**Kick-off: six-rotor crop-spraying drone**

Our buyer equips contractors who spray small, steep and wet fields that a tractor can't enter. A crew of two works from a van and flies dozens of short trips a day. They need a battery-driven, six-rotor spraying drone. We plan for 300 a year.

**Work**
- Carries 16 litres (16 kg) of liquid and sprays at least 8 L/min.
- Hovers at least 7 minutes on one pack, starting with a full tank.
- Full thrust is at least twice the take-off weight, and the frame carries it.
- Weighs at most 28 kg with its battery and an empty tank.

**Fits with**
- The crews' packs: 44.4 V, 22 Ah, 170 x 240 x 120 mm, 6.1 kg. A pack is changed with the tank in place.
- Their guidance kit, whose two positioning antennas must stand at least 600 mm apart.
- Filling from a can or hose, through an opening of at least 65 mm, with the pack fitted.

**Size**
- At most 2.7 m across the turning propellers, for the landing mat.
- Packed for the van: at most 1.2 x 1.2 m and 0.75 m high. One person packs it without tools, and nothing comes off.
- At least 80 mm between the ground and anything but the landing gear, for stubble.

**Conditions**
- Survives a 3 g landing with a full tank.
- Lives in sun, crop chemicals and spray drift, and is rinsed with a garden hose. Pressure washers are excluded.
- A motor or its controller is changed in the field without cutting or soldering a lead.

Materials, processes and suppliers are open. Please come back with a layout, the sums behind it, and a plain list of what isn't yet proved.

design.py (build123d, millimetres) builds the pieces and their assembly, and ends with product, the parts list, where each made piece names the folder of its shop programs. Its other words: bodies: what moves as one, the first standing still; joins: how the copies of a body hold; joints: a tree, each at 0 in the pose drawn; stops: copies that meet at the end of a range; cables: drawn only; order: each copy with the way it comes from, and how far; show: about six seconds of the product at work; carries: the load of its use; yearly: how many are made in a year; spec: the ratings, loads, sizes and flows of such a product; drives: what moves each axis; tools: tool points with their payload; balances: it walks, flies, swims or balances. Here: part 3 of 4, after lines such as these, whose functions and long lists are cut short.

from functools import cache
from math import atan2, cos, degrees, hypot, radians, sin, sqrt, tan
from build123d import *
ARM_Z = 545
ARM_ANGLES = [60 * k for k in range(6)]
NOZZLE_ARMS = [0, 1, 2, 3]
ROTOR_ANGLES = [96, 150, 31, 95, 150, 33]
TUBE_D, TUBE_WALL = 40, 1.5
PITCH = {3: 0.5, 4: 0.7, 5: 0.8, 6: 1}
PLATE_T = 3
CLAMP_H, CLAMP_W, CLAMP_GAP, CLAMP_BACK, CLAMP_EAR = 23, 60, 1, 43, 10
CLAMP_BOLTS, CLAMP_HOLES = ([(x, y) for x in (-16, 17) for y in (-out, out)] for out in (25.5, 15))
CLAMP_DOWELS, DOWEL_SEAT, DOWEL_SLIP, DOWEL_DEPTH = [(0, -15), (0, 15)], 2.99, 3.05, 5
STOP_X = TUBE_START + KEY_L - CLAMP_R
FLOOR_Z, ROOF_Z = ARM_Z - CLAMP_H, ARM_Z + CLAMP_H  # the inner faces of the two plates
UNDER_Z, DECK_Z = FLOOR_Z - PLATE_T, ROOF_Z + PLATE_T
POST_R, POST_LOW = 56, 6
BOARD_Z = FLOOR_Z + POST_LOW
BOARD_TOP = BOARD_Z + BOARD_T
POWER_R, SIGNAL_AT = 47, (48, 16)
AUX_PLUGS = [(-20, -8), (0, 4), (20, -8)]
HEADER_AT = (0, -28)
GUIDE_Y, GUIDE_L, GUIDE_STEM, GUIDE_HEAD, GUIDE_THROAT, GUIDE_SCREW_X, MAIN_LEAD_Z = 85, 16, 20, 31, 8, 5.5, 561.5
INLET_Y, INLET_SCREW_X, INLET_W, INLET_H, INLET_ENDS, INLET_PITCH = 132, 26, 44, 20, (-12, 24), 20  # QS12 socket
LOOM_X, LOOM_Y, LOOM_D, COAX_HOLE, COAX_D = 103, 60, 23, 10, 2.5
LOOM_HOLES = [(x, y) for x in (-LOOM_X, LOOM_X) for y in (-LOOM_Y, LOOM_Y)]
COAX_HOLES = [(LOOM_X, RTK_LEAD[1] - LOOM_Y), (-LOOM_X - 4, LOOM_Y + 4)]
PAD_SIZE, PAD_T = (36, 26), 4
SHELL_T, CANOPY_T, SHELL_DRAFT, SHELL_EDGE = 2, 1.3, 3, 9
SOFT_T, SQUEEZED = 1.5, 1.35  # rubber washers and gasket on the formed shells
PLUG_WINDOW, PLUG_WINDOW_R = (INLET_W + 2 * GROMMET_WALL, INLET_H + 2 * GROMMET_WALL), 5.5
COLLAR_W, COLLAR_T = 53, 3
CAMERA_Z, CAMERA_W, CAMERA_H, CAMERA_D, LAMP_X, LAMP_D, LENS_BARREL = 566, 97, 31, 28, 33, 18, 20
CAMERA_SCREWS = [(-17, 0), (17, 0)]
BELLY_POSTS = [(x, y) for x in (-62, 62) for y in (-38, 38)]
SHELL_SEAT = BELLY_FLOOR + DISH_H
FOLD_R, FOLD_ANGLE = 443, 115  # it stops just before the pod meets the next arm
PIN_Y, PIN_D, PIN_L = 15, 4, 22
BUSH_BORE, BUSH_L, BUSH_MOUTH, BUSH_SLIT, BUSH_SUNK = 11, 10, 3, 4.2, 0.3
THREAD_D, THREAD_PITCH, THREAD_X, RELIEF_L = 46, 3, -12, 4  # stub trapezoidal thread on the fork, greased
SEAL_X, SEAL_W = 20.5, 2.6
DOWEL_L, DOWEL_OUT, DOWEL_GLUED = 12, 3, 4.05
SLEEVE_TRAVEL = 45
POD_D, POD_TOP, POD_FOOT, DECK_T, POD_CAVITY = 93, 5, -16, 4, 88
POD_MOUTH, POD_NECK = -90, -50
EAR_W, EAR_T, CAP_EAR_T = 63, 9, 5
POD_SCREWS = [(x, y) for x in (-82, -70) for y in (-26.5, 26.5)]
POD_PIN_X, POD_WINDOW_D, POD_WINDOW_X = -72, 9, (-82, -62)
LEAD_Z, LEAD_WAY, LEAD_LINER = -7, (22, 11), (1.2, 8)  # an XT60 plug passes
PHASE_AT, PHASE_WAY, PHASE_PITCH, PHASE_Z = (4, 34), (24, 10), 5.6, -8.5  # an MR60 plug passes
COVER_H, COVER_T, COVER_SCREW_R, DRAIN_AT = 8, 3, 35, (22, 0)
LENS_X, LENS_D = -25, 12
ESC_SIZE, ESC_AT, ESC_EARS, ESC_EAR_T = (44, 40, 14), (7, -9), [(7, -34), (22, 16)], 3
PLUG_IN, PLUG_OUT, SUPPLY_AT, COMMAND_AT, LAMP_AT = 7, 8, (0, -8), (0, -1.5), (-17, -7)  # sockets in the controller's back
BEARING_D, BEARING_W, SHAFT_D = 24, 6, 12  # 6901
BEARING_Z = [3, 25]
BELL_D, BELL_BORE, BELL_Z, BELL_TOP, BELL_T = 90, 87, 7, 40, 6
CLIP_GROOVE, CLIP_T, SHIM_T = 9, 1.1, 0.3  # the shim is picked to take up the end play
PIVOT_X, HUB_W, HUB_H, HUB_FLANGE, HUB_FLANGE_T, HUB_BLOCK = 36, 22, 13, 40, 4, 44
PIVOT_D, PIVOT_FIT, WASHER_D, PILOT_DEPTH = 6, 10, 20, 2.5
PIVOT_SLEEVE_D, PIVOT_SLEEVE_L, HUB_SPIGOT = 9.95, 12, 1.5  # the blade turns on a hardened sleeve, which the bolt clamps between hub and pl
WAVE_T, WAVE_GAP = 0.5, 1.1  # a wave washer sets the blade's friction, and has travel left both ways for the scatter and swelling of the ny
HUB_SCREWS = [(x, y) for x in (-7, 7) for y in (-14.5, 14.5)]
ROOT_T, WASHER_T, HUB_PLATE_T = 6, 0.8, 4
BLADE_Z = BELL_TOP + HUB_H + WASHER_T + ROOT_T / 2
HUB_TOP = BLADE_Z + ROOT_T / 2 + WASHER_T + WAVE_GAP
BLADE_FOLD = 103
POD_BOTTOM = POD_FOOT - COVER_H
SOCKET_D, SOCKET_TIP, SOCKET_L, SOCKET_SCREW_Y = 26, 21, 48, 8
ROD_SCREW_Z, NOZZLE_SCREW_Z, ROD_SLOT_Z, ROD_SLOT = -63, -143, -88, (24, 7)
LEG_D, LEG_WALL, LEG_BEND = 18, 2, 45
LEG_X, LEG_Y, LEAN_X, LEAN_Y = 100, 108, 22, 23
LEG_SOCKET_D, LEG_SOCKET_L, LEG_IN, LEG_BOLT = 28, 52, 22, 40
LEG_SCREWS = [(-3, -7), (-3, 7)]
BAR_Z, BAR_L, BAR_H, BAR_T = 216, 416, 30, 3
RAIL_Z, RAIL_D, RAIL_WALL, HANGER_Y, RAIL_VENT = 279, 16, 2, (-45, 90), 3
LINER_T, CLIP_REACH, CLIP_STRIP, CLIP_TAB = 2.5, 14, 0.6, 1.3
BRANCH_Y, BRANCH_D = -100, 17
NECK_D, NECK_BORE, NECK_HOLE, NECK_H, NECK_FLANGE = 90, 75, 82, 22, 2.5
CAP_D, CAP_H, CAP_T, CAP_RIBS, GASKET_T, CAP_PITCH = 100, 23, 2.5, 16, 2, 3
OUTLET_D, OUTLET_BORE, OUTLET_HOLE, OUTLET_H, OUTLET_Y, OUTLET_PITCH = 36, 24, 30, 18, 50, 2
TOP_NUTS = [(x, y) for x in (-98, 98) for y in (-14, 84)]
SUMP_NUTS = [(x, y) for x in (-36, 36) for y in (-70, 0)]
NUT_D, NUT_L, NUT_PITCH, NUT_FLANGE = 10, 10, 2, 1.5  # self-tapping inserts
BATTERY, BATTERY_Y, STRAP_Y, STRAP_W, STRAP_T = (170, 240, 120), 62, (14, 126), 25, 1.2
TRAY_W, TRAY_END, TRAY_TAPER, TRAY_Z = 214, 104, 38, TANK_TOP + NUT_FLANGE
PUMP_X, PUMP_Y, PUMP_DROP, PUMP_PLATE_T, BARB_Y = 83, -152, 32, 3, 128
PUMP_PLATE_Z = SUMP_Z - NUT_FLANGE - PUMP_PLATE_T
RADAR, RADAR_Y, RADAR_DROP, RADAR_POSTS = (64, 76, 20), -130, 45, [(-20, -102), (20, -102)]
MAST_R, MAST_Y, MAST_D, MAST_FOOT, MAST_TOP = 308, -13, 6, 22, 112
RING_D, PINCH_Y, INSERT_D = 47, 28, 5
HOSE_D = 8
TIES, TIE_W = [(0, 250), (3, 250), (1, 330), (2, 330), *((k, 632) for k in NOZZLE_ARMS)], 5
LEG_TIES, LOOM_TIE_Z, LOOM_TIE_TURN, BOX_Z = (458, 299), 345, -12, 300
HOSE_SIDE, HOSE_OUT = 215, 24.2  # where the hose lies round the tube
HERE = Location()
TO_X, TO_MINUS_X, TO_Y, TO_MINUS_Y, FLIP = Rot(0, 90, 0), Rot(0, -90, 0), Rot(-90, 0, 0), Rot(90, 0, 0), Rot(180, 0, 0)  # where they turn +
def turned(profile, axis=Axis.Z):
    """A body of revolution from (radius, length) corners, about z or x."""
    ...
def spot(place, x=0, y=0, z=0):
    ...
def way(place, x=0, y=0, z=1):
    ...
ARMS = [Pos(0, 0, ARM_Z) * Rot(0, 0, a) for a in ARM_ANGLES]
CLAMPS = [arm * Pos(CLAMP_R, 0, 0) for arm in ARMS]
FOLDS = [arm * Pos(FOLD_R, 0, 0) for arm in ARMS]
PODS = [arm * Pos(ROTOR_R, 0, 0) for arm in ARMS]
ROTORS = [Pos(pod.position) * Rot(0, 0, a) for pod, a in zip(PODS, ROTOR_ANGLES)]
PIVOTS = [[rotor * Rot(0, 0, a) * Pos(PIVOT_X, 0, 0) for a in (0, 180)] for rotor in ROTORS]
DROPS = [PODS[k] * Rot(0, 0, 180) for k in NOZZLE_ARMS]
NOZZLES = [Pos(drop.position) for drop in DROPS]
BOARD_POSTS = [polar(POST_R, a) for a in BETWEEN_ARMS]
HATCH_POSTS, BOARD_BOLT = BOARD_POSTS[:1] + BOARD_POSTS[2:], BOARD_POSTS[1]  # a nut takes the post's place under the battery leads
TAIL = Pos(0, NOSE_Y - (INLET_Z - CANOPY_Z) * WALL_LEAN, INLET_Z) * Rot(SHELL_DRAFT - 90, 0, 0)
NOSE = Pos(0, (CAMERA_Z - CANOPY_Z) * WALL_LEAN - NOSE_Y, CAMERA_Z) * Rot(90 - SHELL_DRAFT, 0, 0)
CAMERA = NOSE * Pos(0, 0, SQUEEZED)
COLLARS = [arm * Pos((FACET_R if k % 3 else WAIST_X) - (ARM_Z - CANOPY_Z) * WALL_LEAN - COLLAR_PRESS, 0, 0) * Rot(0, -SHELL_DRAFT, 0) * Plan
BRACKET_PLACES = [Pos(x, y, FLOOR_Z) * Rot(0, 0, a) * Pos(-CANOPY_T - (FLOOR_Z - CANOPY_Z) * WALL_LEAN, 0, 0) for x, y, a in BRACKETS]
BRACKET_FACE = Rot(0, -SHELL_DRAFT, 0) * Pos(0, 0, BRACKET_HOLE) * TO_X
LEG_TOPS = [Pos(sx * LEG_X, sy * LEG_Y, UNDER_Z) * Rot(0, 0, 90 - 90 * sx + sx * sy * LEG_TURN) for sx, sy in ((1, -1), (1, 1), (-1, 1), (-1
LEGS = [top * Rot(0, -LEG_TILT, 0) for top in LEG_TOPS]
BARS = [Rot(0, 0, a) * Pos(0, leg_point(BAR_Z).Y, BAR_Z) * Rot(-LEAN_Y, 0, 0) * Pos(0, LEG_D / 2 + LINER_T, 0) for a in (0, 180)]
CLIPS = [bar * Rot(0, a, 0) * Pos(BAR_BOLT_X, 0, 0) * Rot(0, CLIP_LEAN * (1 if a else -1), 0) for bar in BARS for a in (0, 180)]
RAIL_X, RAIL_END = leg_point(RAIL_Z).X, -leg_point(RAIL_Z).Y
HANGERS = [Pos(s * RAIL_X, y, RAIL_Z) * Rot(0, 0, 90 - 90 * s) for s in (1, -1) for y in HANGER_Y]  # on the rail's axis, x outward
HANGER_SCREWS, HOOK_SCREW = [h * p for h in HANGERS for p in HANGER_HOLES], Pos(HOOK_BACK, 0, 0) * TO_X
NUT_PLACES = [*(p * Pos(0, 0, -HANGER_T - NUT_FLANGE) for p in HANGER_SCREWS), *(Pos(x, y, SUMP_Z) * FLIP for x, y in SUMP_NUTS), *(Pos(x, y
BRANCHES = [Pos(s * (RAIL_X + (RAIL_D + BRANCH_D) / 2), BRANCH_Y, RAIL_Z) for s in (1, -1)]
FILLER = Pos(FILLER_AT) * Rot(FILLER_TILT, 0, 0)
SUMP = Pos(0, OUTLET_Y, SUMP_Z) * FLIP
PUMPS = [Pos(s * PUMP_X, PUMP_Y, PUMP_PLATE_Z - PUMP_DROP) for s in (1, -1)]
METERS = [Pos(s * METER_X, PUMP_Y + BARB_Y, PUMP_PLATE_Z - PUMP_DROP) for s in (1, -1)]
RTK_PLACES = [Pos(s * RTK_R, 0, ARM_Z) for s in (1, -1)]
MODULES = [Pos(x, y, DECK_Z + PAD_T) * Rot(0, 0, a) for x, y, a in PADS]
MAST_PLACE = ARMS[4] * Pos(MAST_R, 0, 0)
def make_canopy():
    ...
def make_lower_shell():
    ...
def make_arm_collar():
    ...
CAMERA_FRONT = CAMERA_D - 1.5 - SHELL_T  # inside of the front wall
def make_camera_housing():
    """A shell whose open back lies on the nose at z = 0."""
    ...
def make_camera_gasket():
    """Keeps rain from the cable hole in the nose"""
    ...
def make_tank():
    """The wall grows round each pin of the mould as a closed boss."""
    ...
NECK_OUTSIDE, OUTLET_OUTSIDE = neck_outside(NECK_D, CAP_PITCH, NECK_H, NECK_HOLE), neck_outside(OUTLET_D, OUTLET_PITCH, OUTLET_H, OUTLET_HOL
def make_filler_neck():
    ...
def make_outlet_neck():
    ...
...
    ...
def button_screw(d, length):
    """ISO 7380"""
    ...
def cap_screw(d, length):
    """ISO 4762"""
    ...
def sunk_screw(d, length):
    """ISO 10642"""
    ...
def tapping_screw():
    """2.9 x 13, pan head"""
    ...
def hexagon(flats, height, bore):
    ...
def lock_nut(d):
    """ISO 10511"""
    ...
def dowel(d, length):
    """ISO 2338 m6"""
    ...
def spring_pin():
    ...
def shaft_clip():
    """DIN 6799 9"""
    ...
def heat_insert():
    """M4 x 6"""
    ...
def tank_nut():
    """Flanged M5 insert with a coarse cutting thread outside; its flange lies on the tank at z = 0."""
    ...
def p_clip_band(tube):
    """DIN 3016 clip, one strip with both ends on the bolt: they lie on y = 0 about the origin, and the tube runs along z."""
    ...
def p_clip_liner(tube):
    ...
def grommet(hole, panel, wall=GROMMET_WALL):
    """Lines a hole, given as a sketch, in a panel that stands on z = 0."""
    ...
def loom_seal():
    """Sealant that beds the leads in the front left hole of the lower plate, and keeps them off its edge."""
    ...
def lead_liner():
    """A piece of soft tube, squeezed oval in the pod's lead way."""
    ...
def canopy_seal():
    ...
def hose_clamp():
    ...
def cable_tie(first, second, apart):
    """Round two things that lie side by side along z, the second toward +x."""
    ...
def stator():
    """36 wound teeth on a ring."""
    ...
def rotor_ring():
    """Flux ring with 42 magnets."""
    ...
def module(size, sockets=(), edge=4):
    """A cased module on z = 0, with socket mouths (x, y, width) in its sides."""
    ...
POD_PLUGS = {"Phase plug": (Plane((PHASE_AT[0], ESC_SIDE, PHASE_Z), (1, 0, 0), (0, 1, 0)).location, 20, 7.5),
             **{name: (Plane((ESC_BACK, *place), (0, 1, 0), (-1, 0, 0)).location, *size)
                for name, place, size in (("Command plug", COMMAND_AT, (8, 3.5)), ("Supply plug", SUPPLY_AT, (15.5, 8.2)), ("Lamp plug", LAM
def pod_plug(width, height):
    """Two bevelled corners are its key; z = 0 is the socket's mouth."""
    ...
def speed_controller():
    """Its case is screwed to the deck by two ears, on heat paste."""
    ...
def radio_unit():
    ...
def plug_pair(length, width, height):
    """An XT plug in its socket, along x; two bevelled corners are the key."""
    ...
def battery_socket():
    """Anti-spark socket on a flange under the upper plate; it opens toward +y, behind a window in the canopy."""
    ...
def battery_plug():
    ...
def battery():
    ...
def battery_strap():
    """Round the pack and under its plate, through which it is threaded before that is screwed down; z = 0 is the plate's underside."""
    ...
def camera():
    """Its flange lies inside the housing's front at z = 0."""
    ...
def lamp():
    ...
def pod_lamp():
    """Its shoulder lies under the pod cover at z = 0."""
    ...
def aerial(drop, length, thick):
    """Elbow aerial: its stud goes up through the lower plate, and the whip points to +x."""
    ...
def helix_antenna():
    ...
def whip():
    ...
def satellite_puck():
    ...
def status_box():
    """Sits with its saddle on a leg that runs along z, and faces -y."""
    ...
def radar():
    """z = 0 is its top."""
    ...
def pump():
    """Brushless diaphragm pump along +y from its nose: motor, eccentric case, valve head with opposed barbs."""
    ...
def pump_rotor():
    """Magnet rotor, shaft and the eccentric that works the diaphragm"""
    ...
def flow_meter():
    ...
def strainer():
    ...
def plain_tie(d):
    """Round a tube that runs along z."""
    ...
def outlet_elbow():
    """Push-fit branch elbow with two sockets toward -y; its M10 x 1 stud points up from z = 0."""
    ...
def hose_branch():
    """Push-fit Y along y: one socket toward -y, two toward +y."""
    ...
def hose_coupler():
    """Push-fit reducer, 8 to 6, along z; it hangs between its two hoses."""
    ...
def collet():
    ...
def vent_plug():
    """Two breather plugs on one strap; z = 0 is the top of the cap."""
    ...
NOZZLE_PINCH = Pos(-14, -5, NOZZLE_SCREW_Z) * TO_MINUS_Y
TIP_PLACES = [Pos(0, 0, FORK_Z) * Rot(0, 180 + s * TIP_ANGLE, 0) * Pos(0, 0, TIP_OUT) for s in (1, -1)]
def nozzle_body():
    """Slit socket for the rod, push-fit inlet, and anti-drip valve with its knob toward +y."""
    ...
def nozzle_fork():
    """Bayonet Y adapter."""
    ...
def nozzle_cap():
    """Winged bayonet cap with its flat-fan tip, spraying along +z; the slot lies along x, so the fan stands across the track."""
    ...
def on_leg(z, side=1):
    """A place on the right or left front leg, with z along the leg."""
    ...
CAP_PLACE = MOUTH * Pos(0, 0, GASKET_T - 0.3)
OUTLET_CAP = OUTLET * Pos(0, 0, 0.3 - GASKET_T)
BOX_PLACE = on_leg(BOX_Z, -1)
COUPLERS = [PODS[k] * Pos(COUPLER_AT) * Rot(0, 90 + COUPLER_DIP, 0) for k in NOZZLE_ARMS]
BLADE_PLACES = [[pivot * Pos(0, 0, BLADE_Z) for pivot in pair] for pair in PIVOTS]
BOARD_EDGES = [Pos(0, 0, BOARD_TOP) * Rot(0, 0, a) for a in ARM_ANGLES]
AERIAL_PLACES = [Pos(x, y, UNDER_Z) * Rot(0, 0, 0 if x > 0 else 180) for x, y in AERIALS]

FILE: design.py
RADAR_PLACE = Pos(0, RADAR_Y, PUMP_PLATE_Z - RADAR_DROP)
BARB_NECKS = [p * Pos(s * x, y, 0) * Rot(0, 90 * s, 0) for places, x, y in ((PUMPS, 25, BARB_Y), (METERS, 17, 0)) for p in places for s in (1, -1)]
PINCH_PLACES = [*RTK_PLACES, MAST_PLACE]
LEAD_BUSHES = [f * turn * Pos(0, 0, BUSH_SUNK) for f in FOLDS for turn in (TO_MINUS_X, TO_X)]


def at(shape, places):
    return [place * shape for place in places]


def pod_plugs(name):
    mouth, *size = POD_PLUGS[name]
    return at(pod_plug(*size), [pod * mouth for pod in PODS])


if __name__ == "__main__":
    assembly = Compound(children=[
        Pos(0, 0, UNDER_Z) * make_lower_plate(),  # Lower plate-1
        Pos(0, 0, ROOF_Z) * make_upper_plate(),  # Upper plate-1
        Pos(0, 0, ROOF_Z) * make_access_plate(),  # Access plate-1
        *at(grommet(Circle(LOOM_D / 2), PLATE_T), [Pos(x, y, ROOF_Z) for x, y in LOOM_HOLES]),  # Loom grommet
        Pos(*LOOM_HOLES[0], UNDER_Z) * loom_seal(),  # Loom seal-1
        *at(grommet(Circle(COAX_HOLE / 2), PLATE_T, (COAX_HOLE - COAX_D) / 2), [Pos(x, y, UNDER_Z) for x, y in COAX_HOLES]),  # Coaxial grommet
        Pos(0, 0, UNDER_Z) * canopy_seal(),  # Canopy seal-1
        TAIL * Pos(0, 0, -CANOPY_T) * grommet(RectangleRounded(*PLUG_WINDOW, PLUG_WINDOW_R), CANOPY_T),  # Lead grommet-1
        Pos(0, GUIDE_Y, 0) * make_lead_guide(),  # Lead guide-1
        *at(tapping_screw(), [Pos(x, y, UNDER_Z) * FLIP for x, y in GUIDE_SCREWS]),  # Guide screw
        *at(make_root_saddle(), [c * FLIP for c in CLAMPS]),  # Root saddle
        *at(dowel(3, DOWEL_DEPTH + PLATE_T), [Pos(x, y, UNDER_Z) for x, y in DOWEL_POINTS]),  # Saddle dowel
        *at(make_root_cap(), CLAMPS),  # Root cap
        *at(button_screw(4, 10), [Pos(x, y, UNDER_Z) * FLIP for x, y in CLAMP_POINTS]),  # Saddle screw
        *at(cap_screw(4, 20), [c * Pos(x, y, CLAMP_EAR) for c in CLAMPS for x, y in CLAMP_BOLTS]),  # Root clamp screw
        *at(button_screw(4, 10), [Pos(x, y, DECK_Z) for x, y in CLAMP_POINTS]),  # Deck screw
        *at(button_screw(3, 8), [c * Pos(STOP_X, 0, UNDER_Z - ARM_Z) * FLIP for c in CLAMPS]),  # Stop screw
        *at(button_screw(3, 10), [c * Pos(0, 0, DECK_Z - ARM_Z) for c in CLAMPS]),  # Retaining screw
        Pos(0, 0, BOARD_Z) * make_distribution_board(),  # Distribution board-1
        *at(ring(6, 3.2, POST_LOW), [Pos(x, y, FLOOR_Z) for x, y in BOARD_POSTS]),  # Board spacer
        *at(hexagon(5, ROOF_Z - BOARD_TOP, 3), [Pos(x, y, BOARD_TOP) for x, y in HATCH_POSTS]),  # Board post
        Pos(*BOARD_BOLT, BOARD_TOP) * lock_nut(3),  # Board nut-1
        *at(button_screw(3, 16), [Pos(x, y, UNDER_Z) * FLIP for x, y in BOARD_POSTS]),  # Board screw
        *at(button_screw(3, 10), [Pos(x, y, DECK_Z) for x, y in HATCH_POSTS]),  # Access screw
        *at(plug_pair(28, 15.5, 8.2), [e * Pos(POWER_R - 2, 0, 0) for e in BOARD_EDGES]),  # Motor plug
        *at(module((5, 8, 9), edge=1.2), [e * Pos(*SIGNAL_AT, 0) for e in BOARD_EDGES]),  # Signal plug
        *at(module((10.2, 5.2, 16), edge=1.2), [Pos(x, y, BOARD_TOP) for x, y in AUX_PLUGS]),  # Auxiliary plug
        Pos(*HEADER_AT, BOARD_TOP) * module((18, 5, 9), edge=1.2),  # Controller plug-1
        Pos(0, INLET_Y, ROOF_Z) * battery_socket(),  # Battery socket-1
        Pos(0, INLET_Y, ROOF_Z) * battery_plug(),  # Battery plug-1
        *at(button_screw(3, 8), [Pos(x, y, DECK_Z) for x, y in INLET_SCREWS]),  # Socket screw
        *at(make_damping_pad(), [m * Pos(0, 0, -PAD_T) for m in MODULES]),  # Damping pad
        MODULES[0] * module((72, 48, 19), [(36, 0, 38), (-36, 0, 38), (0, -24, 40), (0, 24, 40)]),  # Flight controller-1
        MODULES[1] * module((53, 39, 15), [(26.5, 0, 20), (-26.5, 0, 20), (0, 19.5, 20)]),  # Power module-1
        MODULES[2] * module((60, 42, 14), [(30, 0, 32), (-30, 0, 32), (0, -21, 44)]),  # Bus hub-1
        MODULES[3] * radio_unit(),  # Radio unit-1
        MODULES[4] * module((56, 40, 16), [(28, 0, 28), (-28, 0, 28), (0, 20, 30)]),  # Positioning receiver-1
        *at(aerial(21, 70, 9), AERIAL_PLACES[:2]),  # Radio aerial
        AERIAL_PLACES[2] * aerial(39, 92, 4.5),  # Video aerial-1
        *at(hexagon(10, 3.2, 6), [p * Pos(0, 0, PLATE_T) for p in AERIAL_PLACES]),  # Aerial nut
        make_canopy(),  # Canopy-1
        *at(make_canopy_bracket(), BRACKET_PLACES),  # Canopy bracket
        *at(button_screw(3, 6), [p * BRACKET_SCREW * Pos(0, 0, -PLATE_T) * FLIP for p in BRACKET_PLACES]),  # Bracket screw
        *at(ring(8, 3.2, SOFT_T), [p * BRACKET_FACE * Pos(0, 0, CANOPY_T + SQUEEZED - SOFT_T) for p in BRACKET_PLACES]),  # Canopy washer
        *at(button_screw(3, 8), [p * BRACKET_FACE * Pos(0, 0, CANOPY_T + SQUEEZED) for p in BRACKET_PLACES]),  # Canopy screw
        NOSE * make_camera_gasket(),  # Camera gasket-1
        CAMERA * make_camera_housing(),  # Camera housing-1
        CAMERA * Pos(0, 0, CAMERA_FRONT) * camera(),  # Camera-1
        *at(lamp(), [CAMERA * Pos(x, 0, CAMERA_FRONT) for x in (-LAMP_X, LAMP_X)]),  # Headlamp
        *at(tapping_screw(), [NOSE * Pos(x, y, -CANOPY_T) * FLIP for x, y in CAMERA_SCREWS]),  # Camera screw
        make_lower_shell(),  # Lower shell-1
        *at(hexagon(5.5, UNDER_Z - SHELL_SEAT - SHELL_T, 3), [Pos(x, y, SHELL_SEAT + SHELL_T) for x, y in BELLY_POSTS]),  # Shell post
        *at(button_screw(3, 6), [Pos(x, y, FLOOR_Z) for x, y in BELLY_POSTS]),  # Shell post screw
        *at(ring(8, 3.2, SOFT_T), [Pos(x, y, SHELL_SEAT - SQUEEZED) for x, y in BELLY_POSTS]),  # Shell washer
        *at(button_screw(3, 8), [Pos(x, y, SHELL_SEAT - SQUEEZED) * FLIP for x, y in BELLY_POSTS]),  # Shell screw
        *at(make_arm_collar(), COLLARS),  # Arm collar
        *at(make_inner_tube(), ARMS),  # Inner tube
        *at(make_fold_fork(), FOLDS),  # Fold fork
        *at(sunk_screw(3, 8), [f * p for f in FOLDS for p in FORK_SCREWS]),  # Fork screw
        *at(spring_pin(), [f * Pos(0, PIN_Y, -PIN_L / 2) for f in FOLDS]),  # Hinge pin
        *at(dowel(PIN_D, DOWEL_L), [f * Pos(DOWEL_OUT - DOWEL_L, -PIN_Y, 0) * TO_X for f in FOLDS]),  # Fold dowel
        *at(make_fold_tongue(), FOLDS),  # Fold tongue

        *at(make_lead_bush(), LEAD_BUSHES),  # Lead bush
        *at(Torus(21, 1), [f * Pos(SEAL_X, 0, 0) * TO_X for f in FOLDS]),  # Fold seal
        *at(make_sleeve_nut(), FOLDS),  # Sleeve nut
        *at(make_outer_tube(), ARMS),  # Outer tube
        *at(sunk_screw(3, 8), [f * p for f in FOLDS for p in TONGUE_SCREWS]),  # Tongue screw
        *at(make_tube_bung(), [p * Pos(POD_NECK - COLLAR_T, 0, 0) * Plane.YZ.location for p in PODS]),  # Tube bung
        *at(make_pod_base(), PODS),  # Pod base
        *at(grommet(SlotOverall(*PHASE_WAY), DECK_T), [p * Pos(*PHASE_AT, DECK_UNDER) for p in PODS]),  # Phase grommet
        *at(lead_liner(), [p * Pos(POD_NECK, 0, LEAD_Z) for p in PODS]),  # Lead liner
        *at(make_pod_cap(), PODS),  # Pod cap
        *at(cap_screw(4, 14), [p * Pos(x, y, CAP_EAR_T + CLAMP_GAP / 2) for p in PODS for x, y in POD_SCREWS]),  # Pod clamp screw
        *at(button_screw(3, 6), [p * Pos(POD_PIN_X, 0, CLAMP_H) for p in PODS]),  # Pod retaining screw
        *at(make_pod_cover(), [p * Pos(0, 0, POD_FOOT) for p in PODS]),  # Pod cover
        *at(button_screw(3, 14), [p * Pos(x, y, POD_BOTTOM) * FLIP for p in PODS for x, y in COVER_SCREWS]),  # Cover screw
        *at(pod_lamp(), [p * Pos(LENS_X, 0, POD_BOTTOM) for p in PODS]),  # Pod lamp
        *at(speed_controller(), PODS),  # Speed controller
        *at(button_screw(3, 8), [p * Pos(x, y, DECK_UNDER - ESC_EAR_T) * FLIP for p in PODS for x, y in ESC_EARS]),  # Controller screw
        *pod_plugs("Phase plug"),  # Phase plug
        *pod_plugs("Command plug"),  # Command plug
        *pod_plugs("Supply plug"),  # Supply plug
        *pod_plugs("Lamp plug"),  # Lamp plug
        *at(make_stator_carrier(), PODS),  # Stator carrier
        *at(sunk_screw(4, 12), [p * Pos(x, y, DECK_UNDER + 0.12) * FLIP for p in PODS for x, y in CARRIER_SCREWS]),  # Carrier screw
        *at(stator(), PODS),  # Stator
        *at(ring(BEARING_D, 16, BEARING_W), [p * Pos(0, 0, z) for p in PODS for z in BEARING_Z]),  # Bearing outer ring
        *at(ring(15.8, SHAFT_D, BEARING_W), [p * Pos(0, 0, z) for p in PODS for z in BEARING_Z]),  # Bearing inner ring
        *at(make_motor_shaft(), ROTORS),  # Motor shaft
        *at(ring(15, SHAFT_D + 0.1, SHIM_T), [p * Pos(0, 0, SHIM_Z) for p in PODS]),  # Shaft shim
        *at(shaft_clip(), [p * Pos(0, 0, CLIP_Z + 0.02) for p in PODS]),  # Shaft clip
        *at(make_motor_bell(), ROTORS),  # Motor bell
        *at(rotor_ring(), ROTORS),  # Rotor ring
        *at(make_propeller_hub(), ROTORS),  # Propeller hub
        *at(cap_screw(3, 10), [r * Pos(x, y, BELL_TOP + HUB_FLANGE_T) for r in ROTORS for x, y in HUB_SCREWS]),  # Hub screw
        *at(make_hub_plate(), [r * Pos(0, 0, HUB_TOP) for r in ROTORS]),  # Hub plate
        *at(button_screw(4, 35), [r * Pos(0, 0, HUB_TOP + HUB_PLATE_T) for r in ROTORS]),  # Centre screw
        *at(cap_screw(PIVOT_D, 25), [p * Pos(0, 0, HUB_TOP + HUB_PLATE_T) for pair in PIVOTS for p in pair]),  # Blade bolt
        *at(ring(PIVOT_SLEEVE_D, PIVOT_D + 0.2, PIVOT_SLEEVE_L), [p * Pos(0, 0, BELL_TOP + HUB_H - HUB_SPIGOT) for pair in PIVOTS for p in pair]),  # Pivot sleeve
        *at(ring(WASHER_D, PIVOT_FIT + 0.2, WASHER_T), [p * Pos(0, 0, BELL_TOP + HUB_H) for pair in PIVOTS for p in pair]),  # Lower blade washer
        *at(ring(WASHER_D, PIVOT_FIT + 0.2, WASHER_T), [p * Pos(0, 0, BLADE_Z + ROOT_T / 2) for pair in PIVOTS for p in pair]),  # Upper blade washer
        *at(ring(WASHER_D, PIVOT_FIT + 0.5, WAVE_T), [p * Pos(0, 0, HUB_TOP - WAVE_GAP) for pair in PIVOTS for p in pair]),  # Blade spring
        *at(make_anticlockwise_blade(), [p for pair in BLADE_PLACES[::2] for p in pair]),  # Anticlockwise blade
        *at(make_clockwise_blade(), [p for pair in BLADE_PLACES[1::2] for p in pair]),  # Clockwise blade
        *at(make_rod_socket(), DROPS),  # Rod socket
        *at(tapping_screw(), [d * Pos(x, y, POD_BOTTOM + COVER_T) for d in DROPS for x, y in ROD_HOLES]),  # Rod socket screw
        *at(make_drop_rod(), DROPS),  # Drop rod
        *at(button_screw(3, 25), [d * Pos(0, SOCKET_TIP / 2, ROD_SCREW_Z) * TO_Y for d in DROPS]),  # Rod bolt
        *at(lock_nut(3), [d * Pos(0, -SOCKET_TIP / 2, ROD_SCREW_Z) * TO_MINUS_Y for d in DROPS]),  # Rod nut
        *at(nozzle_body(), NOZZLES),  # Nozzle body
        *at(cap_screw(3, 10), [n * NOZZLE_PINCH for n in NOZZLES]),  # Nozzle screw
        *at(nozzle_fork(), NOZZLES),  # Nozzle fork
        *at(nozzle_cap(), [n * p for n in NOZZLES for p in TIP_PLACES]),  # Nozzle cap
        *at(hose_coupler(), COUPLERS),  # Hose coupler
        *at(collet(), [c * turn * Pos(0, 0, 17) for c in COUPLERS for turn in (HERE, FLIP)]),  # Coupler collet
        *at(cable_tie(TUBE_D, HOSE_D, HOSE_OUT), [ARMS[k] * Pos(r, 0, 0) * Plane.YZ.location * Rot(0, 0, HOSE_SIDE) for k, r in TIES]),  # Hose tie
        *at(make_antenna_clamp(), RTK_PLACES),  # Antenna clamp
        *at(heat_insert(), [p * TO_MINUS_Y * Pos(0, 0, TUBE_D / 2 + 6) for p in RTK_PLACES]),  # Clamp insert
        *at(button_screw(4, 8), [p * TO_MINUS_Y * Pos(0, 0, TUBE_D / 2 + 8) for p in RTK_PLACES]),  # Levelling screw
        *at(helix_antenna(), RTK_PLACES),  # Positioning antenna
        RTK_PLACES[1] * whip(),  # Whip antenna-1
        MAST_PLACE * make_mast_clamp(),  # Mast clamp-1
        *at(button_screw(3, 16), [p * Pos(0, PINCH_Y, 6) for p in PINCH_PLACES]),  # Pinch screw
        *at(lock_nut(3), [p * Pos(0, PINCH_Y, -6) * FLIP for p in PINCH_PLACES]),  # Pinch nut
        MAST_PLACE * Pos(0, MAST_Y, MAST_FOOT) * make_mast(),  # Mast-1
        MAST_PLACE * Pos(0, MAST_Y, MAST_TOP - 8) * satellite_puck(),  # Satellite puck-1
        *at(make_leg_socket(), LEGS),  # Leg socket
        *at(button_screw(5, 12), [top * Pos(x, y, PLATE_T) for top in LEG_TOPS for x, y in LEG_SCREWS]),  # Leg socket screw
        *at(make_skid_hoop(), [HERE, Rot(0, 0, 180)]),  # Skid hoop
        *at(make_side_rail(), [Rot(0, 0, a) * Pos(RAIL_X, 0, RAIL_Z) * Rot(0, -LEAN_X, 0) for a in (0, 180)]),  # Side rail
        *at(button_screw(4, 30), [leg * LEG_CROSS * Pos(0, 0, LEG_SOCKET_D / 2 - 2) for leg in LEGS]),  # Leg bolt
        *at(lock_nut(4), [leg * LEG_CROSS * FLIP * Pos(0, 0, LEG_SOCKET_D / 2 - 2) for leg in LEGS]),  # Leg nut
        *at(make_crossbar(), BARS),  # Crossbar
        *at(p_clip_band(LEG_D), CLIPS),  # Leg clip
        *at(p_clip_liner(LEG_D), CLIPS),  # Leg clip liner
        *at(ring(10, 5.3, 1), [c * TO_MINUS_Y * Pos(0, 0, CLIP_TAB) for c in CLIPS]),  # Crossbar washer
        *at(button_screw(5, 12), [c * TO_MINUS_Y * Pos(0, 0, CLIP_TAB + 1) for c in CLIPS]),  # Crossbar bolt
        *at(lock_nut(5), [c * TO_Y * Pos(0, 0, BAR_T) for c in CLIPS]),  # Crossbar nut
        BOX_PLACE * status_box(),  # Status box-1
        *at(plain_tie(LEG_D), [on_leg(z) for z in LEG_TIES]),  # Leg tie
        on_leg(LOOM_TIE_Z, -1) * Rot(0, 0, LOOM_TIE_TURN) * cable_tie(LEG_D, 12, 20),  # Loom tie-1
        make_tank(),  # Tank-1
        FILLER * make_filler_neck(),  # Filler neck-1
        SUMP * make_outlet_neck(),  # Outlet neck-1
        *at(tank_nut(), NUT_PLACES),  # Tank nut
        *at(make_tank_hanger(), HANGERS),  # Tank hanger
        *at(button_screw(4, 8), [h * HOOK_SCREW for h in HANGERS]),  # Hook screw
        *at(button_screw(5, 12), HANGER_SCREWS),  # Hanger screw
        CAP_PLACE * make_filler_cap(),  # Filler cap-1
        CAP_PLACE * Pos(0, 0, -GASKET_T) * make_filler_gasket(),  # Filler gasket-1
        CAP_PLACE * Pos(0, 0, CAP_T) * vent_plug(),  # Breather-1
        OUTLET_CAP * make_outlet_cap(),  # Outlet cap-1
        OUTLET_CAP * make_outlet_gasket(),  # Outlet gasket-1
        OUTLET_CAP * strainer(),  # Strainer-1
        OUTLET_CAP * Pos(0, 0, -8) * outlet_elbow(),  # Outlet elbow-1
        Pos(0, 0, PUMP_PLATE_Z) * make_pump_plate(),  # Pump plate-1
        *at(button_screw(5, 12), [Pos(x, y, PUMP_PLATE_Z) * FLIP for x, y in SUMP_NUTS]),  # Pump plate screw
        *at(pump(), PUMPS),  # Pump
        *at(pump_rotor(), PUMPS),  # Pump rotor
        *at(flow_meter(), METERS),  # Flow meter
        *at(button_screw(3, 10), [Pos(x, y, PUMP_PLATE_Z - 7) * FLIP for x, y in PUMP_PLATE_TAPS]),  # Pump screw
        *at(hose_clamp(), BARB_NECKS),  # Hose clamp
        RADAR_PLACE * radar(),  # Terrain radar-1
        *at(hexagon(5.5, RADAR_DROP, 3) + turned([(0, -6), (1.5, -6), (1.5, 0), (2, 0), (2, 30), (0, 30)]), [Pos(x, y, PUMP_PLATE_Z - RADAR_DROP) for x, y in RADAR_POSTS]),  # Radar post
        *at(button_screw(3, 8), [Pos(x, y, PUMP_PLATE_Z + PUMP_PLATE_T) for x, y in RADAR_POSTS]),  # Radar screw
        *at(hose_branch(), BRANCHES),  # Hose branch
        *at(collet(), [b * TO_MINUS_Y * Pos(0, 0, 28) for b in BRANCHES]),  # Branch collet
        *at(cable_tie(RAIL_D, BRANCH_D, (RAIL_D + BRANCH_D) / 2), [Pos(s * RAIL_X, BRANCH_Y + y, RAIL_Z) * Rot(0, 0, 90 - 90 * s) * TO_MINUS_Y for s in (1, -1) for y in (-6, -18)]),  # Branch tie
        Pos(0, 0, TRAY_Z) * make_battery_plate(),  # Battery plate-1
        *at(button_screw(5, 12), [Pos(x, y, TRAY_Z + PLATE_T) for x, y in TOP_NUTS]),  # Battery plate screw
        *at(make_battery_stop(), BATTERY_STOPS),  # Battery stop
        *at(button_screw(4, 8), [Pos(x, y, TRAY_Z) * FLIP for x, y in BATTERY_STOP_SCREWS]),  # Battery stop screw
        Pos(0, BATTERY_Y, TRAY_Z + PLATE_T) * battery(),  # Battery-1
        *at(battery_strap(), [Pos(0, y, TRAY_Z) for y in STRAP_Y]),  # Battery strap
    ])

# ---------------------------------------------------------------- product
CARBON, BLACK_METAL, BLACK_PLASTIC, BRIGHT, NATURAL = "#2b2b2e plastic", "black anodised", "black plastic", "stainless steel", "#dfe2fa plastic"
ALUMINIUM, HARD_ALLOY, PROFILE = "aluminium 6061-T6", "aluminium 7075-T6", "aluminium 6063-T6"
LAMINATE = "phenolic laminate"


def thread(male, d, start, end, pitch=None):
    return {"male": male, "d": d, "pitch": pitch or PITCH[d], "from": list(start), "to": list(end)}


def made(name, material, finish, **more):
    return {name: {"folder": name.lower().replace(" ", "_"), "material": material, "finish": finish, **more}}


def unit(name, sold_as, grams, finish=BLACK_PLASTIC, material="ABS", **more):
    return {name: {"bought": sold_as, "grams": grams, "finish": finish, "material": material, **more}}


def standard(sold_as, *names, finish=BRIGHT):
    return {name: {"bought": sold_as, "finish": finish} for name in names}


MOTOR = "outrunner motor 8118, 100 rpm/V, 44.4 V 2600 W, stator and rotor ring"
PUMP = "brushless motor 44.4 V 60 W with diaphragm pump head, 5 L/min, and controller"
NOZZLE = "twin flat-fan nozzle, 80 degree fans, with anti-drip valve"
CONTROLLER = "potted field-oriented speed controller 44.4 V 80 A, with its MR60, XT60 and two sealed signal plugs"
MAIN_PLUG = "QS12 anti-spark connector, 250 A continuous, 450 A for a minute"
PIECES = {
    **made("Lower plate", LAMINATE, CARBON), **made("Upper plate", LAMINATE, CARBON), **made("Access plate", LAMINATE, CARBON), **made("Battery plate", LAMINATE, CARBON),
    **made("Root saddle", PROFILE, BLACK_METAL), **made("Root cap", PROFILE, BLACK_METAL),
    **made("Distribution board", "FR4", "green"),
    **made("Damping pad", "foam", "dark grey foam"),
    **made("Canopy", "ASA", "#f2100e plastic"), **made("Lower shell", "ASA", BLACK_PLASTIC),
    **made("Canopy bracket", "aluminium 5052-H32", "aluminium"),
    **made("Camera housing", "ASA", BLACK_PLASTIC), **made("Camera gasket", "rubber EPDM", "black rubber"),
    **made("Arm collar", "rubber EPDM", "black rubber"), **made("Tube bung", "rubber EPDM", "black rubber"),
    **made("Inner tube", ALUMINIUM, BLACK_METAL), **made("Outer tube", ALUMINIUM, BLACK_METAL),
    **made("Fold fork", HARD_ALLOY, "aluminium"), **made("Fold tongue", HARD_ALLOY, "aluminium"), **made("Sleeve nut", ALUMINIUM, BLACK_METAL),
    **made("Pod base", ALUMINIUM, BLACK_METAL), **made("Pod cap", PROFILE, BLACK_METAL), **made("Pod cover", "PA6-GF30", BLACK_PLASTIC),
    **made("Stator carrier", ALUMINIUM, "aluminium"), **made("Motor bell", ALUMINIUM, BLACK_METAL), **made("Motor shaft", "stainless steel 420", BRIGHT),
    **made("Propeller hub", ALUMINIUM, BLACK_METAL), **made("Hub plate", ALUMINIUM, BLACK_METAL),
    **made("Rod socket", "acetal (POM)", BLACK_PLASTIC), **made("Drop rod", LAMINATE, CARBON),
    **made("Antenna clamp", "PA12", BLACK_PLASTIC), **made("Mast clamp", "PA12", BLACK_PLASTIC), **made("Mast", LAMINATE, CARBON),
    **made("Leg socket", ALUMINIUM, BLACK_METAL), **made("Skid hoop", ALUMINIUM, "aluminium"), **made("Side rail", ALUMINIUM, "aluminium"), **made("Crossbar", ALUMINIUM, "aluminium"),
    **made("Tank", "HDPE", NATURAL),
    **made("Filler neck", "HDPE", NATURAL, threads=[thread(True, NECK_D, (0, 0, NECK_OUTSIDE[2][1]), (0, 0, NECK_H), CAP_PITCH)]),
    **made("Outlet neck", "HDPE", NATURAL, threads=[thread(True, OUTLET_D, (0, 0, OUTLET_OUTSIDE[2][1]), (0, 0, OUTLET_H), OUTLET_PITCH)]),
    **made("Filler cap", "PP", "#6f86ee plastic", threads=[thread(False, NECK_D, (0, 0, CAP_RIM), (0, 0, CAP_RELIEF[1]), CAP_PITCH)]),
    **made("Filler gasket", "rubber FKM", "black rubber"), **made("Outlet gasket", "rubber FKM", "black rubber"),
    **made("Outlet cap", "acetal (POM)", BLACK_PLASTIC, threads=[thread(False, OUTLET_D, (0, 0, 4), (0, 0, 15), OUTLET_PITCH)]),
    **made("Pump plate", "aluminium 5052-H32", BLACK_METAL), **made("Tank hanger", PROFILE, BLACK_METAL), **made("Battery stop", "acetal (POM)", BLACK_PLASTIC),
    **made("Lead guide", "PA12", BLACK_PLASTIC), **made("Lead bush", "PA12", BLACK_PLASTIC),
    **standard("ISO7380 M3x6", "Bracket screw", "Pod retaining screw", "Shell post screw"),
    **standard("ISO7380 M3x8", "Stop screw", "Socket screw", "Canopy screw", "Shell screw", "Radar screw", "Controller screw"),
    **standard("ISO7380 M3x10", "Retaining screw", "Access screw", "Pump screw"), **standard("ISO7380 M3x14", "Cover screw"),
    **standard("ISO7380 M3x16", "Board screw", "Pinch screw"), **standard("ISO7380 M3x25", "Rod bolt"),
    **standard("ISO10642 M3x8", "Fork screw", "Tongue screw"), **standard("ISO7380 M4x8", "Levelling screw", "Hook screw", "Battery stop screw"), **standard("ISO7380 M4x10", "Saddle screw", "Deck screw"),
    **standard("ISO7380 M4x30", "Leg bolt"), **standard("ISO7380 M4x35", "Centre screw", finish="blackened steel"), **standard("ISO4762 M4x20", "Root clamp screw"),
    **standard("ISO7380 M5x12", "Leg socket screw", "Crossbar bolt", "Hanger screw", "Pump plate screw", "Battery plate screw"),
    **standard("ISO4762 M3x10", "Hub screw", "Nozzle screw"), **standard("ISO4762 M4x14", "Pod clamp screw"), **standard("ISO4762 M6x25", "Blade bolt", finish="blackened steel"),
    **standard("ISO10642 M4x12", "Carrier screw"), **standard("TAPPING 2.9x13", "Camera screw", "Rod socket screw", "Guide screw"),
    **standard("ISO10511 M3", "Rod nut", "Pinch nut", "Board nut"), **standard("ISO10511 M4", "Leg nut"), **standard("ISO10511 M5", "Crossbar nut"), **standard("ISO4035 M6", "Aerial nut"),
    **standard("ISO7089 M5", "Crossbar washer"), **standard("INSERT M4x6", "Clamp insert", finish="brass"), **standard("DIN137 M10", "Blade spring"), **standard("ISO2338 3x8", "Saddle dowel"),
    **unit("Hinge pin", "heavy-duty coiled spring pin ISO 8748 4 x 22, stainless", 1.5, BRIGHT, "stainless steel 420"), **standard("ISO2338 4x12", "Fold dowel"), **standard("DIN6799 9", "Shaft clip"),
    **standard("BEARING 6901", "Bearing outer ring", "Bearing inner ring"), **standard("ORING 40x2", "Fold seal", finish="black rubber"),
    **unit("Canopy washer", "rubber washer 8 x 3.2 x 1.5", 0.08, "black rubber", "rubber EPDM"), **unit("Shell washer", "rubber washer 8 x 3.2 x 1.5", 0.08, "black rubber", "rubber EPDM"),
    **unit("Lower blade washer", "nylon washer 10.2 x 20 x 0.8", 0.2, BLACK_PLASTIC, "PA6"), **unit("Upper blade washer", "nylon washer 10.2 x 20 x 0.8", 0.2, BLACK_PLASTIC, "PA6"),
    **unit("Pivot sleeve", "hardened and ground stainless sleeve 6.2 x 10 x 12", 4.4, BRIGHT, "stainless steel 420"), **unit("Shaft shim", "shim washer 12 x 15 x 0.3", 0.15, BRIGHT, "stainless steel 304"),
    **unit("Loom grommet", "rubber grommet for a 23 mm hole", 1, "black rubber", "rubber EPDM"), **unit("Phase grommet", "split oval grommet for a 24 x 10 hole", 0.9, "black rubber", "silicone"),
    **unit("Lead grommet", "rubber edging strip for 1.5 mm panel, 130 long", 1.5, "black rubber", "rubber EPDM"), **unit("Coaxial grommet", "split grommet for a 10 mm hole and a 2.5 mm cable", 0.5, "black rubber", "rubber EPDM"),
    **unit("Lead liner", "silicone tube 18 x 1.2, 8 long", 0.6, "black rubber", "silicone"), **unit("Loom seal", "polyurethane sealant", 1.8, "black rubber", "rubber"), **unit("Canopy seal", "self-adhesive closed-cell sponge strip 3 x 3", 2, "dark grey foam", "foam"),
    **unit("Hose clamp", "ear clamp 7 to 8.7 mm", 0.4, BRIGHT, "stainless steel 304", flexible=True),
    **unit("Board spacer", "nylon spacer 6 x 3.2 x 6", 0.2, "white plastic", "PA6"),
    **unit("Board post", "hexagon standoff M3 x 38", 1.8, "aluminium", ALUMINIUM, threads=[thread(False, 3, (0, 0, 0), (0, 0, ROOF_Z - BOARD_TOP))]),
    **unit("Shell post", "hexagon standoff M3 x 10", 0.6, "aluminium", ALUMINIUM, threads=[thread(False, 3, (0, 0, 0), (0, 0, 10))]),
    **unit("Radar post", "hexagon standoff M3 x 45, male and female", 3, BLACK_METAL, ALUMINIUM, threads=[thread(False, 3, (0, 0, RADAR_DROP), (0, 0, 30)), thread(True, 3, (0, 0, 0), (0, 0, -6))]),
    **unit("Tank nut", "flanged self-tapping insert for plastics, M5 x 10", 4, BRIGHT, "stainless steel 304",
           threads=[thread(False, 5, (0, 0, NUT_FLANGE), (0, 0, -NUT_L)), thread(True, NUT_D, (0, 0, 0), (0, 0, -NUT_L), -NUT_PITCH)]),
    **unit("Leg clip", "rubber-lined P-clip DIN 3016, 18 mm", 5, BRIGHT, "stainless steel 304", flexible=True), **unit("Leg clip liner", "rubber-lined P-clip DIN 3016, 18 mm", 2, "black rubber", "rubber EPDM"),
    **unit("Hose tie", "cable tie 4.8 x 200", 1.2, material="PA6", flexible=True), **unit("Leg tie", "cable tie 3.6 x 100", 0.4, material="PA6", flexible=True), **unit("Loom tie", "cable tie 4.8 x 120", 0.8, material="PA6", flexible=True),
    **unit("Branch tie", "cable tie 4.8 x 120", 0.8, material="PA6", flexible=True),
    **unit("Motor plug", "XT60PW socket with its plug, 60 A", 9, "yellow plastic", "PA6"), **unit("Signal plug", "JST PH socket with its plug, 3 pins", 0.5, "white plastic", "PA6"),
    **unit("Auxiliary plug", "XT30 socket with its plug, 15 A", 3, "yellow plastic", "PA6"), **unit("Controller plug", "JST PH socket with its plug, 8 pins", 1, "white plastic", "PA6"),
    **unit("Battery socket", MAIN_PLUG, 45, material="PA6", threads=[thread(False, 3, (x, 0, 0), (x, 0, -6)) for x, _ in INLET_SCREWS]),
    **unit("Battery plug", MAIN_PLUG, 42, material="PA6"),
    **unit("Battery", "lithium polymer battery 12S 44.4 V 22 Ah 25C with slow 250 A fuse, protection board and thermistor", 6100),
    **unit("Battery strap", "hook-and-loop strap 25 x 650 with buckle", 18, "black fabric", "fabric", flexible=True),
    **unit("Flight controller", "flight controller 5 V 5 W", 87, "dark grey paint", ALUMINIUM), **unit("Power module", "power module, 60 V in, 5 V and 12 V 3 A out", 41),
    **unit("Bus hub", "CAN bus hub 12 V", 40), **unit("Radio unit", "radio and video link 2.4 GHz 12 V 8 W with fan", 95), **unit("Positioning receiver", "dual-antenna RTK receiver 12 V 2 W", 55),
    **unit("Radio aerial", "elbow aerial 2.4 GHz", 12, threads=[thread(True, 6, (0, 0, 0), (0, 0, 8))]), **unit("Video aerial", "elbow aerial 5.8 GHz", 10, threads=[thread(True, 6, (0, 0, 0), (0, 0, 8))]),
    **unit("Positioning antenna", "helix satellite antenna 27 x 56", 22), **unit("Whip antenna", "whip antenna 900 MHz", 12), **unit("Satellite puck", "satellite receiver with compass 5 V", 45, "white plastic"),
    **unit("Camera", "camera module 12 V 1 W", 14), **unit("Headlamp", "LED lamp 12 V 3 W", 7, "#f3ecc9 plastic", "PC"), **unit("Pod lamp", "LED navigation lamp 5 V 0.5 W", 3, "clear", "PC"),
    **unit("Status box", "status lamp and data module 12 V 2 W", 55, "#303236 plastic"),
    **unit("Terrain radar", "terrain radar 24 GHz 12 V 2 W", 95, threads=[thread(False, 3, (x, y - RADAR_Y, 0), (x, y - RADAR_Y, -8)) for x, y in RADAR_POSTS]),
    **unit("Speed controller", CONTROLLER, 75, BLACK_METAL, ALUMINIUM), **unit("Phase plug", CONTROLLER, 5, "yellow plastic", "PA6"), **unit("Supply plug", CONTROLLER, 4, "yellow plastic", "PA6"),
    **unit("Command plug", CONTROLLER, 0.6, material="PA6"), **unit("Lamp plug", CONTROLLER, 0.5, material="PA6"),
    **unit("Stator", MOTOR, 330, "copper", "copper"), **unit("Rotor ring", MOTOR, 100, "steel", "mild steel S235"),
    **unit("Anticlockwise blade", "folding propeller blade 29 x 11 with pivot bush, anticlockwise", 68, "#45484d plastic", "PA6-GF30"),
    **unit("Clockwise blade", "folding propeller blade 29 x 11 with pivot bush, clockwise", 68, "#45484d plastic", "PA6-GF30"),
    **unit("Pump", PUMP, 250, material="PA6-GF30"), **unit("Pump rotor", PUMP, 90, "steel", "stainless steel 420"), **unit("Flow meter", "turbine flow meter 5 V, 0.3 to 6 L/min", 28, material="acetal (POM)"),
    **unit("Nozzle body", NOZZLE, 22, material="acetal (POM)", threads=[thread(False, 3, spot(NOZZLE_PINCH, z=-5.6), spot(NOZZLE_PINCH, z=-10))]),
    **unit("Nozzle fork", NOZZLE, 16, material="acetal (POM)"), **unit("Nozzle cap", NOZZLE, 7, "#14b58c plastic", "acetal (POM)"),
    **unit("Hose coupler", "push-fit reducer 8 to 6 mm", 5, material="acetal (POM)"), **unit("Coupler collet", "push-fit reducer 8 to 6 mm", 0.5, "#1c55e0 plastic", "acetal (POM)"),
    **unit("Hose branch", "push-fit Y 8 mm", 11, material="acetal (POM)"), **unit("Branch collet", "push-fit Y 8 mm", 0.5, "#1c55e0 plastic", "acetal (POM)"),
    **unit("Outlet elbow", "push-fit branch elbow 8 mm, M10 x 1 with its O-ring", 14, material="acetal (POM)", threads=[thread(True, 10, (0, 0, 0), (0, 0, 7), 1)]),
    **unit("Strainer", "mesh strainer, 50 mesh", 4, BRIGHT, "stainless steel 316"), **unit("Breather", "twin breather plug", 1, "white plastic", "silicone"),
}
UP, DOWN, FRONT, REAR = (0, 0, 1), (0, 0, -1), (0, -1, 0), (0, 1, 0)
SIX = range(6)


def of(name, k, each=1):
    """The copies of a piece that belong to arm, leg or side k."""
    return [f"{name}-{k * each + i + 1}" for i in range(each)]


def every(name, count):
    return of(name, 0, count)


def one(name, k):
    return f"{name}-{k + 1}"


def blades(k):
    return of("Clockwise blade" if k % 2 else "Anticlockwise blade", k // 2, 2)


def ties(k, outer):
    return [one("Hose tie", i) for i, (arm, r) in enumerate(TIES) if arm == k and (r > FOLD_R) == outer]


ON_ARM = {"Fold tongue": 1, "Outer tube": 1, "Tongue screw": 2, "Tube bung": 1, "Pod base": 1, "Phase grommet": 1, "Lead liner": 1, "Pod cap": 1, "Pod clamp screw": 4, "Pod retaining screw": 1, "Pod cover": 1,
          "Cover screw": 3, "Pod lamp": 1, "Speed controller": 1, "Controller screw": 2, **dict.fromkeys(POD_PLUGS, 1), "Stator carrier": 1, "Carrier screw": 4, "Stator": 1, "Bearing outer ring": 2}
ON_DROP = {"Rod socket": 1, "Rod socket screw": 2, "Drop rod": 1, "Rod bolt": 1, "Rod nut": 1, "Nozzle body": 1, "Nozzle screw": 1, "Nozzle fork": 1, "Nozzle cap": 2, "Hose coupler": 1, "Coupler collet": 2}
ON_ROTOR = {"Motor shaft": 1, "Shaft shim": 1, "Shaft clip": 1, "Bearing inner ring": 2, "Motor bell": 1, "Rotor ring": 1, "Propeller hub": 1, "Hub screw": 4, "Hub plate": 1, "Centre screw": 1, "Blade bolt": 2,
            "Pivot sleeve": 2, "Lower blade washer": 2, "Upper blade washer": 2, "Blade spring": 2}
SLEEVE_OFF = SLEEVE_TRAVEL / THREAD_PITCH * 360
BODIES, JOINTS, STOPS, DRIVES, JOINS, PARKED = {"frame": ["Lower plate-1"]}, [], [], [], [], {}

for k in SIX:
    n = k + 1
    BODIES[f"arm {n}"] = [c for name, each in {**ON_ARM, **(ON_DROP if k in NOZZLE_ARMS else {})}.items() for c in of(name, k, each)] + ties(k, True) + of("Lead bush", k, 2)[1:]
    BODIES[f"sleeve {n}"] = of("Sleeve nut", k) + of("Fold seal", k)
    BODIES[f"rotor {n}"] = [c for name, each in ON_ROTOR.items() for c in of(name, k, each)]
    across = (ARM_ANGLES[k] + 180 - ROTOR_ANGLES[k]) % 180 - 90  # turns the hub square to the arm
    inward = 90 if (ROTOR_ANGLES[k] + across - ARM_ANGLES[k]) % 360 == 90 else -90
    stowed = {f"sleeve {n}": SLEEVE_OFF, f"rotor {n}": across, f"blade {n}a": inward, f"blade {n}b": -inward}
    PARKED.update(stowed)
    JOINTS += [
        {"name": f"fold {n}", "type": "hinge", "on": "frame", "moves": f"arm {n}", "at": spot(FOLDS[k], y=PIN_Y), "axis": UP, "range": [0, FOLD_ANGLE], "after": stowed, "holds_by": [one("Hinge pin", k), one("Fold tongue", k)]},
        {"name": f"sleeve {n}", "type": "screw", "on": f"arm {n}", "moves": f"sleeve {n}", "at": spot(FOLDS[k]), "axis": way(FOLDS[k], 1, 0, 0), "pitch": THREAD_PITCH, "range": [0, SLEEVE_OFF], "comes_out": True},
        {"name": f"rotor {n}", "type": "hinge", "on": f"arm {n}", "moves": f"rotor {n}", "at": spot(PODS[k]), "axis": UP},
    ]
    STOPS.append({"joint": f"fold {n}", "at": FOLD_ANGLE, "between": [one("Fold tongue", k), one("Fold fork", k)]})
    DRIVES.append({"joint": f"rotor {n}", "by": [one("Stator", k), one("Rotor ring", k)], "rated": 2.5, "peak": 5.5, "speed": 27000, "brake": False})  # direct drive; top speed on a full pack
    for i, side in enumerate("ab"):
        BODIES[f"blade {n}{side}"] = [blades(k)[i]]
        JOINTS.append({"name": f"blade {n}{side}", "type": "hinge", "on": f"rotor {n}", "moves": f"blade {n}{side}", "at": spot(BLADE_PLACES[k][i]), "axis": UP, "range": [-BLADE_FOLD, BLADE_FOLD],
                       "holds_by": [of("Upper blade washer", k, 2)[i], blades(k)[i]]})
    JOINS += [[one(a, k), one(b, k), how] for a, b, how in (
        ("Inner tube", "Root cap", "clamp"), ("Inner tube", "Root saddle", "clamp"), ("Arm collar", "Inner tube", "press"), ("Fold fork", "Inner tube", "glue"), ("Hinge pin", "Fold fork", "press"),
        ("Fold dowel", "Fold fork", "glue"), ("Fold tongue", "Outer tube", "glue"), ("Tube bung", "Outer tube", "press"), ("Outer tube", "Pod cap", "clamp"), ("Outer tube", "Pod base", "clamp"),
        ("Lead liner", "Pod base", "press"), ("Pod lamp", "Pod cover", "glue"), ("Stator", "Stator carrier", "glue"), ("Rotor ring", "Motor bell", "glue"), ("Motor shaft", "Motor bell", "press"),
        ("Shaft clip", "Motor shaft", "snap"))]
    JOINS += [[c, one("Stator carrier", k), "press"] for c in of("Bearing outer ring", k, 2)] + [[c, one("Motor shaft", k), "press"] for c in of("Bearing inner ring", k, 2)]
    JOINS += [[c, one(half, k), "glue"] for c, half in zip(of("Lead bush", k, 2), ("Fold fork", "Fold tongue"))] + [[c, one("Root saddle", k), "press"] for c in of("Saddle dowel", k, 2)]
    JOINS += [[c, one("Inner tube", k), "tie"] for c in ties(k, False)] + [[c, one("Outer tube", k), "tie"] for c in ties(k, True)]
    JOINS += [[c, one("Propeller hub", k), "glue"] for c in of("Blade bolt", k, 2)] + [[one("Centre screw", k), one("Motor shaft", k), "glue"]]  # thread-locker; the hub screws, not the centre screw, carry the torque
    JOINS += [[one(plug, k), "Distribution board-1", "solder"] for plug in ("Motor plug", "Signal plug")]
    if k in NOZZLE_ARMS:
        JOINS.append([one("Nozzle body", k), one("Drop rod", k), "clamp"])
BODIES["filler cap"] = ["Filler cap-1", "Filler gasket-1", "Breather-1"]
JOINTS.append({"name": "filler cap", "type": "screw", "on": "frame", "moves": "filler cap", "at": spot(FILLER), "axis": way(FILLER), "pitch": CAP_PITCH, "range": [0, 7 * 360], "comes_out": True})
for k in (0, 1):
    BODIES[f"pump {k + 1}"] = of("Pump rotor", k)
    JOINTS.append({"name": f"pump {k + 1}", "type": "hinge", "on": "frame", "moves": f"pump {k + 1}", "at": spot(PUMPS[k], y=40), "axis": REAR})
    DRIVES.append({"joint": f"pump {k + 1}", "by": [one("Pump", k), one("Pump rotor", k)], "rated": 0.12, "peak": 0.3, "speed": 18000, "brake": False})
    JOINS.append([one("Side rail", k), one("Skid hoop", k), "weld"])  # TIG, at both ends
    JOINS.append([one("Clamp insert", k), one("Antenna clamp", k), "press"])  # it is heat-set
    JOINS += [[one("Antenna clamp", k), one("Inner tube", 3 * k), "clamp"], [one("Positioning antenna", k), one("Antenna clamp", k), "glue"], [one("Headlamp", k), "Camera housing-1", "glue"]]
    JOINS += [[tie, one(held, k), "tie"] for tie in of("Branch tie", k, 2) for held in ("Side rail", "Hose branch")]
AVIONICS = ["Flight controller-1", "Power module-1", "Bus hub-1", "Radio unit-1", "Positioning receiver-1"]
JOINS += [[one("Damping pad", i), c, "glue"] for i, name in enumerate(AVIONICS) for c in (name, "Upper plate-1" if i else "Access plate-1")]  # self-adhesive, and renewed when a module is lifted
JOINS += [[c, "Distribution board-1", "solder"] for c in [*every("Auxiliary plug", 3), "Controller plug-1"]]
JOINS += [[one("Leg clip liner", i), one("Skid hoop", hoop), "clamp"] for i, hoop in enumerate((0, 1, 1, 0))]
JOINS += [[one("Hose clamp", i), one(("Pump", "Flow meter")[i // 4], i // 2 % 2), "crimp"] for i in range(len(BARB_NECKS))]
JOINS += [["Canopy seal-1", "Lower plate-1", "glue"], ["Loom seal-1", "Lower plate-1", "glue"]]
JOINS += [[strap, c, "tie"] for strap in every("Battery strap", 2) for c in ("Battery-1", "Battery plate-1")]
JOINS += [[tie, "Skid hoop-1", "tie"] for tie in every("Leg tie", 2)] + [["Loom tie-1", "Skid hoop-2", "tie"]]
JOINS += [["Filler neck-1", "Tank-1", "weld"], ["Outlet neck-1", "Tank-1", "weld"]]  # spin welds
JOINS += [["Camera-1", "Camera housing-1", "glue"], ["Whip antenna-1", "Antenna clamp-2", "glue"], ["Mast clamp-1", "Inner tube-5", "clamp"], ["Mast-1", "Mast clamp-1", "glue"],
          ["Satellite puck-1", "Mast-1", "glue"], ["Breather-1", "Filler cap-1", "press"], ["Filler gasket-1", "Filler cap-1", "press"], ["Strainer-1", "Outlet gasket-1", "press"]]
JOINS.append(["Status box-1", "Skid hoop-2", "glue"])  # foam tape in its saddle


def put(copies, source=None, travel=40):
    copies = [copies] if isinstance(copies, str) else copies
    return {"put": copies, "from": source, "travel": travel} if source else {"put": copies}


def each_along(name, places, first=0, travel=40):
    """One step for each screw or nut, which comes in along its own axis."""
    return [put(one(name, first + i), way(place), travel) for i, place in enumerate(places)]


def built(group, steps, source, travel):
    return [{"group": group, "steps": steps}, put(f"@{group}", source, travel)]


def plug_in(name, k):
    return {"put": of(name, k), "path": [way(PODS[k] * POD_PLUGS[name][0], z=PLUG_IN + 1), (0, 0, -30)]}


def arm_steps(k):
    out, back, bushes = way(ARMS[k], 1, 0, 0), way(ARMS[k], -1, 0, 0), of("Lead bush", k, 2)
    lower, upper = ([of(f"Bearing {r} ring", k, 2)[i] for r in ("outer", "inner")] for i in (0, 1))
    # No press force passes through the balls: the upper bearing goes onto the shaft by its inner ring and into the carrier by its outer ring, the lower one by both rings at once.
    # The bell goes on last, held on centre by the ram against the magnets' pull, with the anvil under the shaft's end.
    motor = [put(of("Stator carrier", k)), *built(f"spindle {k + 1}", [put(of("Motor shaft", k)), put(upper, DOWN)], UP, 50), put(lower, DOWN),
             put(of("Shaft shim", k), DOWN), put(of("Shaft clip", k), back, 30), put(of("Stator", k), UP),
             *built(f"bell {k + 1}", [put(of("Motor bell", k)), put(of("Rotor ring", k), DOWN)], UP, 60)]
    cover = [put(of("Pod cover", k)), put(of("Pod lamp", k), DOWN)]
    if k in NOZZLE_ARMS:
        cover += [put(of("Rod socket", k), DOWN), put(of("Rod socket screw", k, 2), UP)]
    pod = [put(of("Pod base", k)), put(of("Phase grommet", k), UP), put(of("Lead liner", k), back, 60), *built(f"motor {k + 1}", motor, UP, 50), put(of("Carrier screw", k, 4), DOWN), put(of("Speed controller", k), DOWN),
           put(of("Controller screw", k, 2), DOWN), plug_in("Phase plug", k)]
    steps = [put(of("Inner tube", k))]
    if k in (0, 3):
        side = k // 3
        steps += [put(of("Antenna clamp", side), out, 100), put(of("Clamp insert", side), FRONT), put(of("Levelling screw", side), FRONT), put(of("Pinch screw", side), UP), put(of("Pinch nut", side), DOWN)]
    if k == 4:
        steps += [put("Mast clamp-1", out, 130), put("Pinch screw-3", UP), put("Pinch nut-3", DOWN)]
    return steps + [
        put(of("Arm collar", k), back, 110), put(of("Fold fork", k), out, 60), *each_along("Fork screw", [FOLDS[k] * p for p in FORK_SCREWS], 2 * k), put(of("Fold dowel", k), out),
        put(bushes[0], out), *built(f"tongue {k + 1}", [put(of("Fold tongue", k)), put(bushes[1], back)], out, 40), put(of("Hinge pin", k), UP),
        {"group": f"union {k + 1}", "steps": [put(of("Sleeve nut", k)), put(of("Fold seal", k), out)]},
        {"put": [f"@union {k + 1}"], "path": [way(ARMS[k], 15, 0, 0), way(ARMS[k], 85, 0, 0)], "lead": THREAD_PITCH, "at": spot(FOLDS[k])}, put(of("Outer tube", k), out, 60),
        *each_along("Tongue screw", [FOLDS[k] * p for p in TONGUE_SCREWS], 2 * k), put(of("Tube bung", k), out),
        *built(f"pod {k + 1}", pod, out, 60), put(of("Pod cap", k), UP), put(of("Pod clamp screw", k, 4), UP), put(of("Pod retaining screw", k), UP),
        *(plug_in(name, k) for name in ("Command plug", "Supply plug", "Lamp plug")), *built(f"cover {k + 1}", cover, DOWN, 30), put(of("Cover screw", k, 3), DOWN)]


def root_steps(k):
    """One arm is laid on its stop screw and clamped before the next is lifted."""
    return [*built(f"arm {k + 1}", arm_steps(k), UP, 80), put(of("Root cap", k), UP), put(of("Root clamp screw", k, 4), UP)]


def hoop_steps(k):
    plane = Rot(0, 0, 180 * k) * Rot(0, -LEAN_X, 0)
    steps = [put(of("Skid hoop", k)), {"put": of("Side rail", k), "path": [way(plane, 0, 0, -60), way(plane, 30, 0, 0)]}]
    for i in (2 * k, 2 * k + 1):
        steps += [put(of("Leg socket", i), way(LEGS[i]), 60), put(of("Leg bolt", i), way(LEGS[i] * LEG_CROSS)), put(of("Leg nut", i), way(LEGS[i] * LEG_CROSS * FLIP))]
    return steps


def drop_steps(k):
    side = DROPS[k] * TO_Y
    nozzle = [put(of("Nozzle body", k)), put(of("Nozzle fork", k), DOWN), *each_along("Nozzle cap", [NOZZLES[k] * p for p in TIP_PLACES], 2 * k)]
    coupler = [put(of("Hose coupler", k)), *each_along("Coupler collet", [COUPLERS[k], COUPLERS[k] * FLIP], 2 * k)]
    return [put(of("Drop rod", k), DOWN), put(of("Rod bolt", k), way(side)), put(of("Rod nut", k), way(side * FLIP)), *built(f"nozzle {k + 1}", nozzle, DOWN, 40), put(of("Nozzle screw", k), FRONT),
            *built(f"coupler {k + 1}", coupler, DOWN, 40)]


BOARD_STEPS = [put("Distribution board-1"), put(every("Motor plug", 6) + every("Signal plug", 6) + every("Auxiliary plug", 3) + ["Controller plug-1"], UP)]
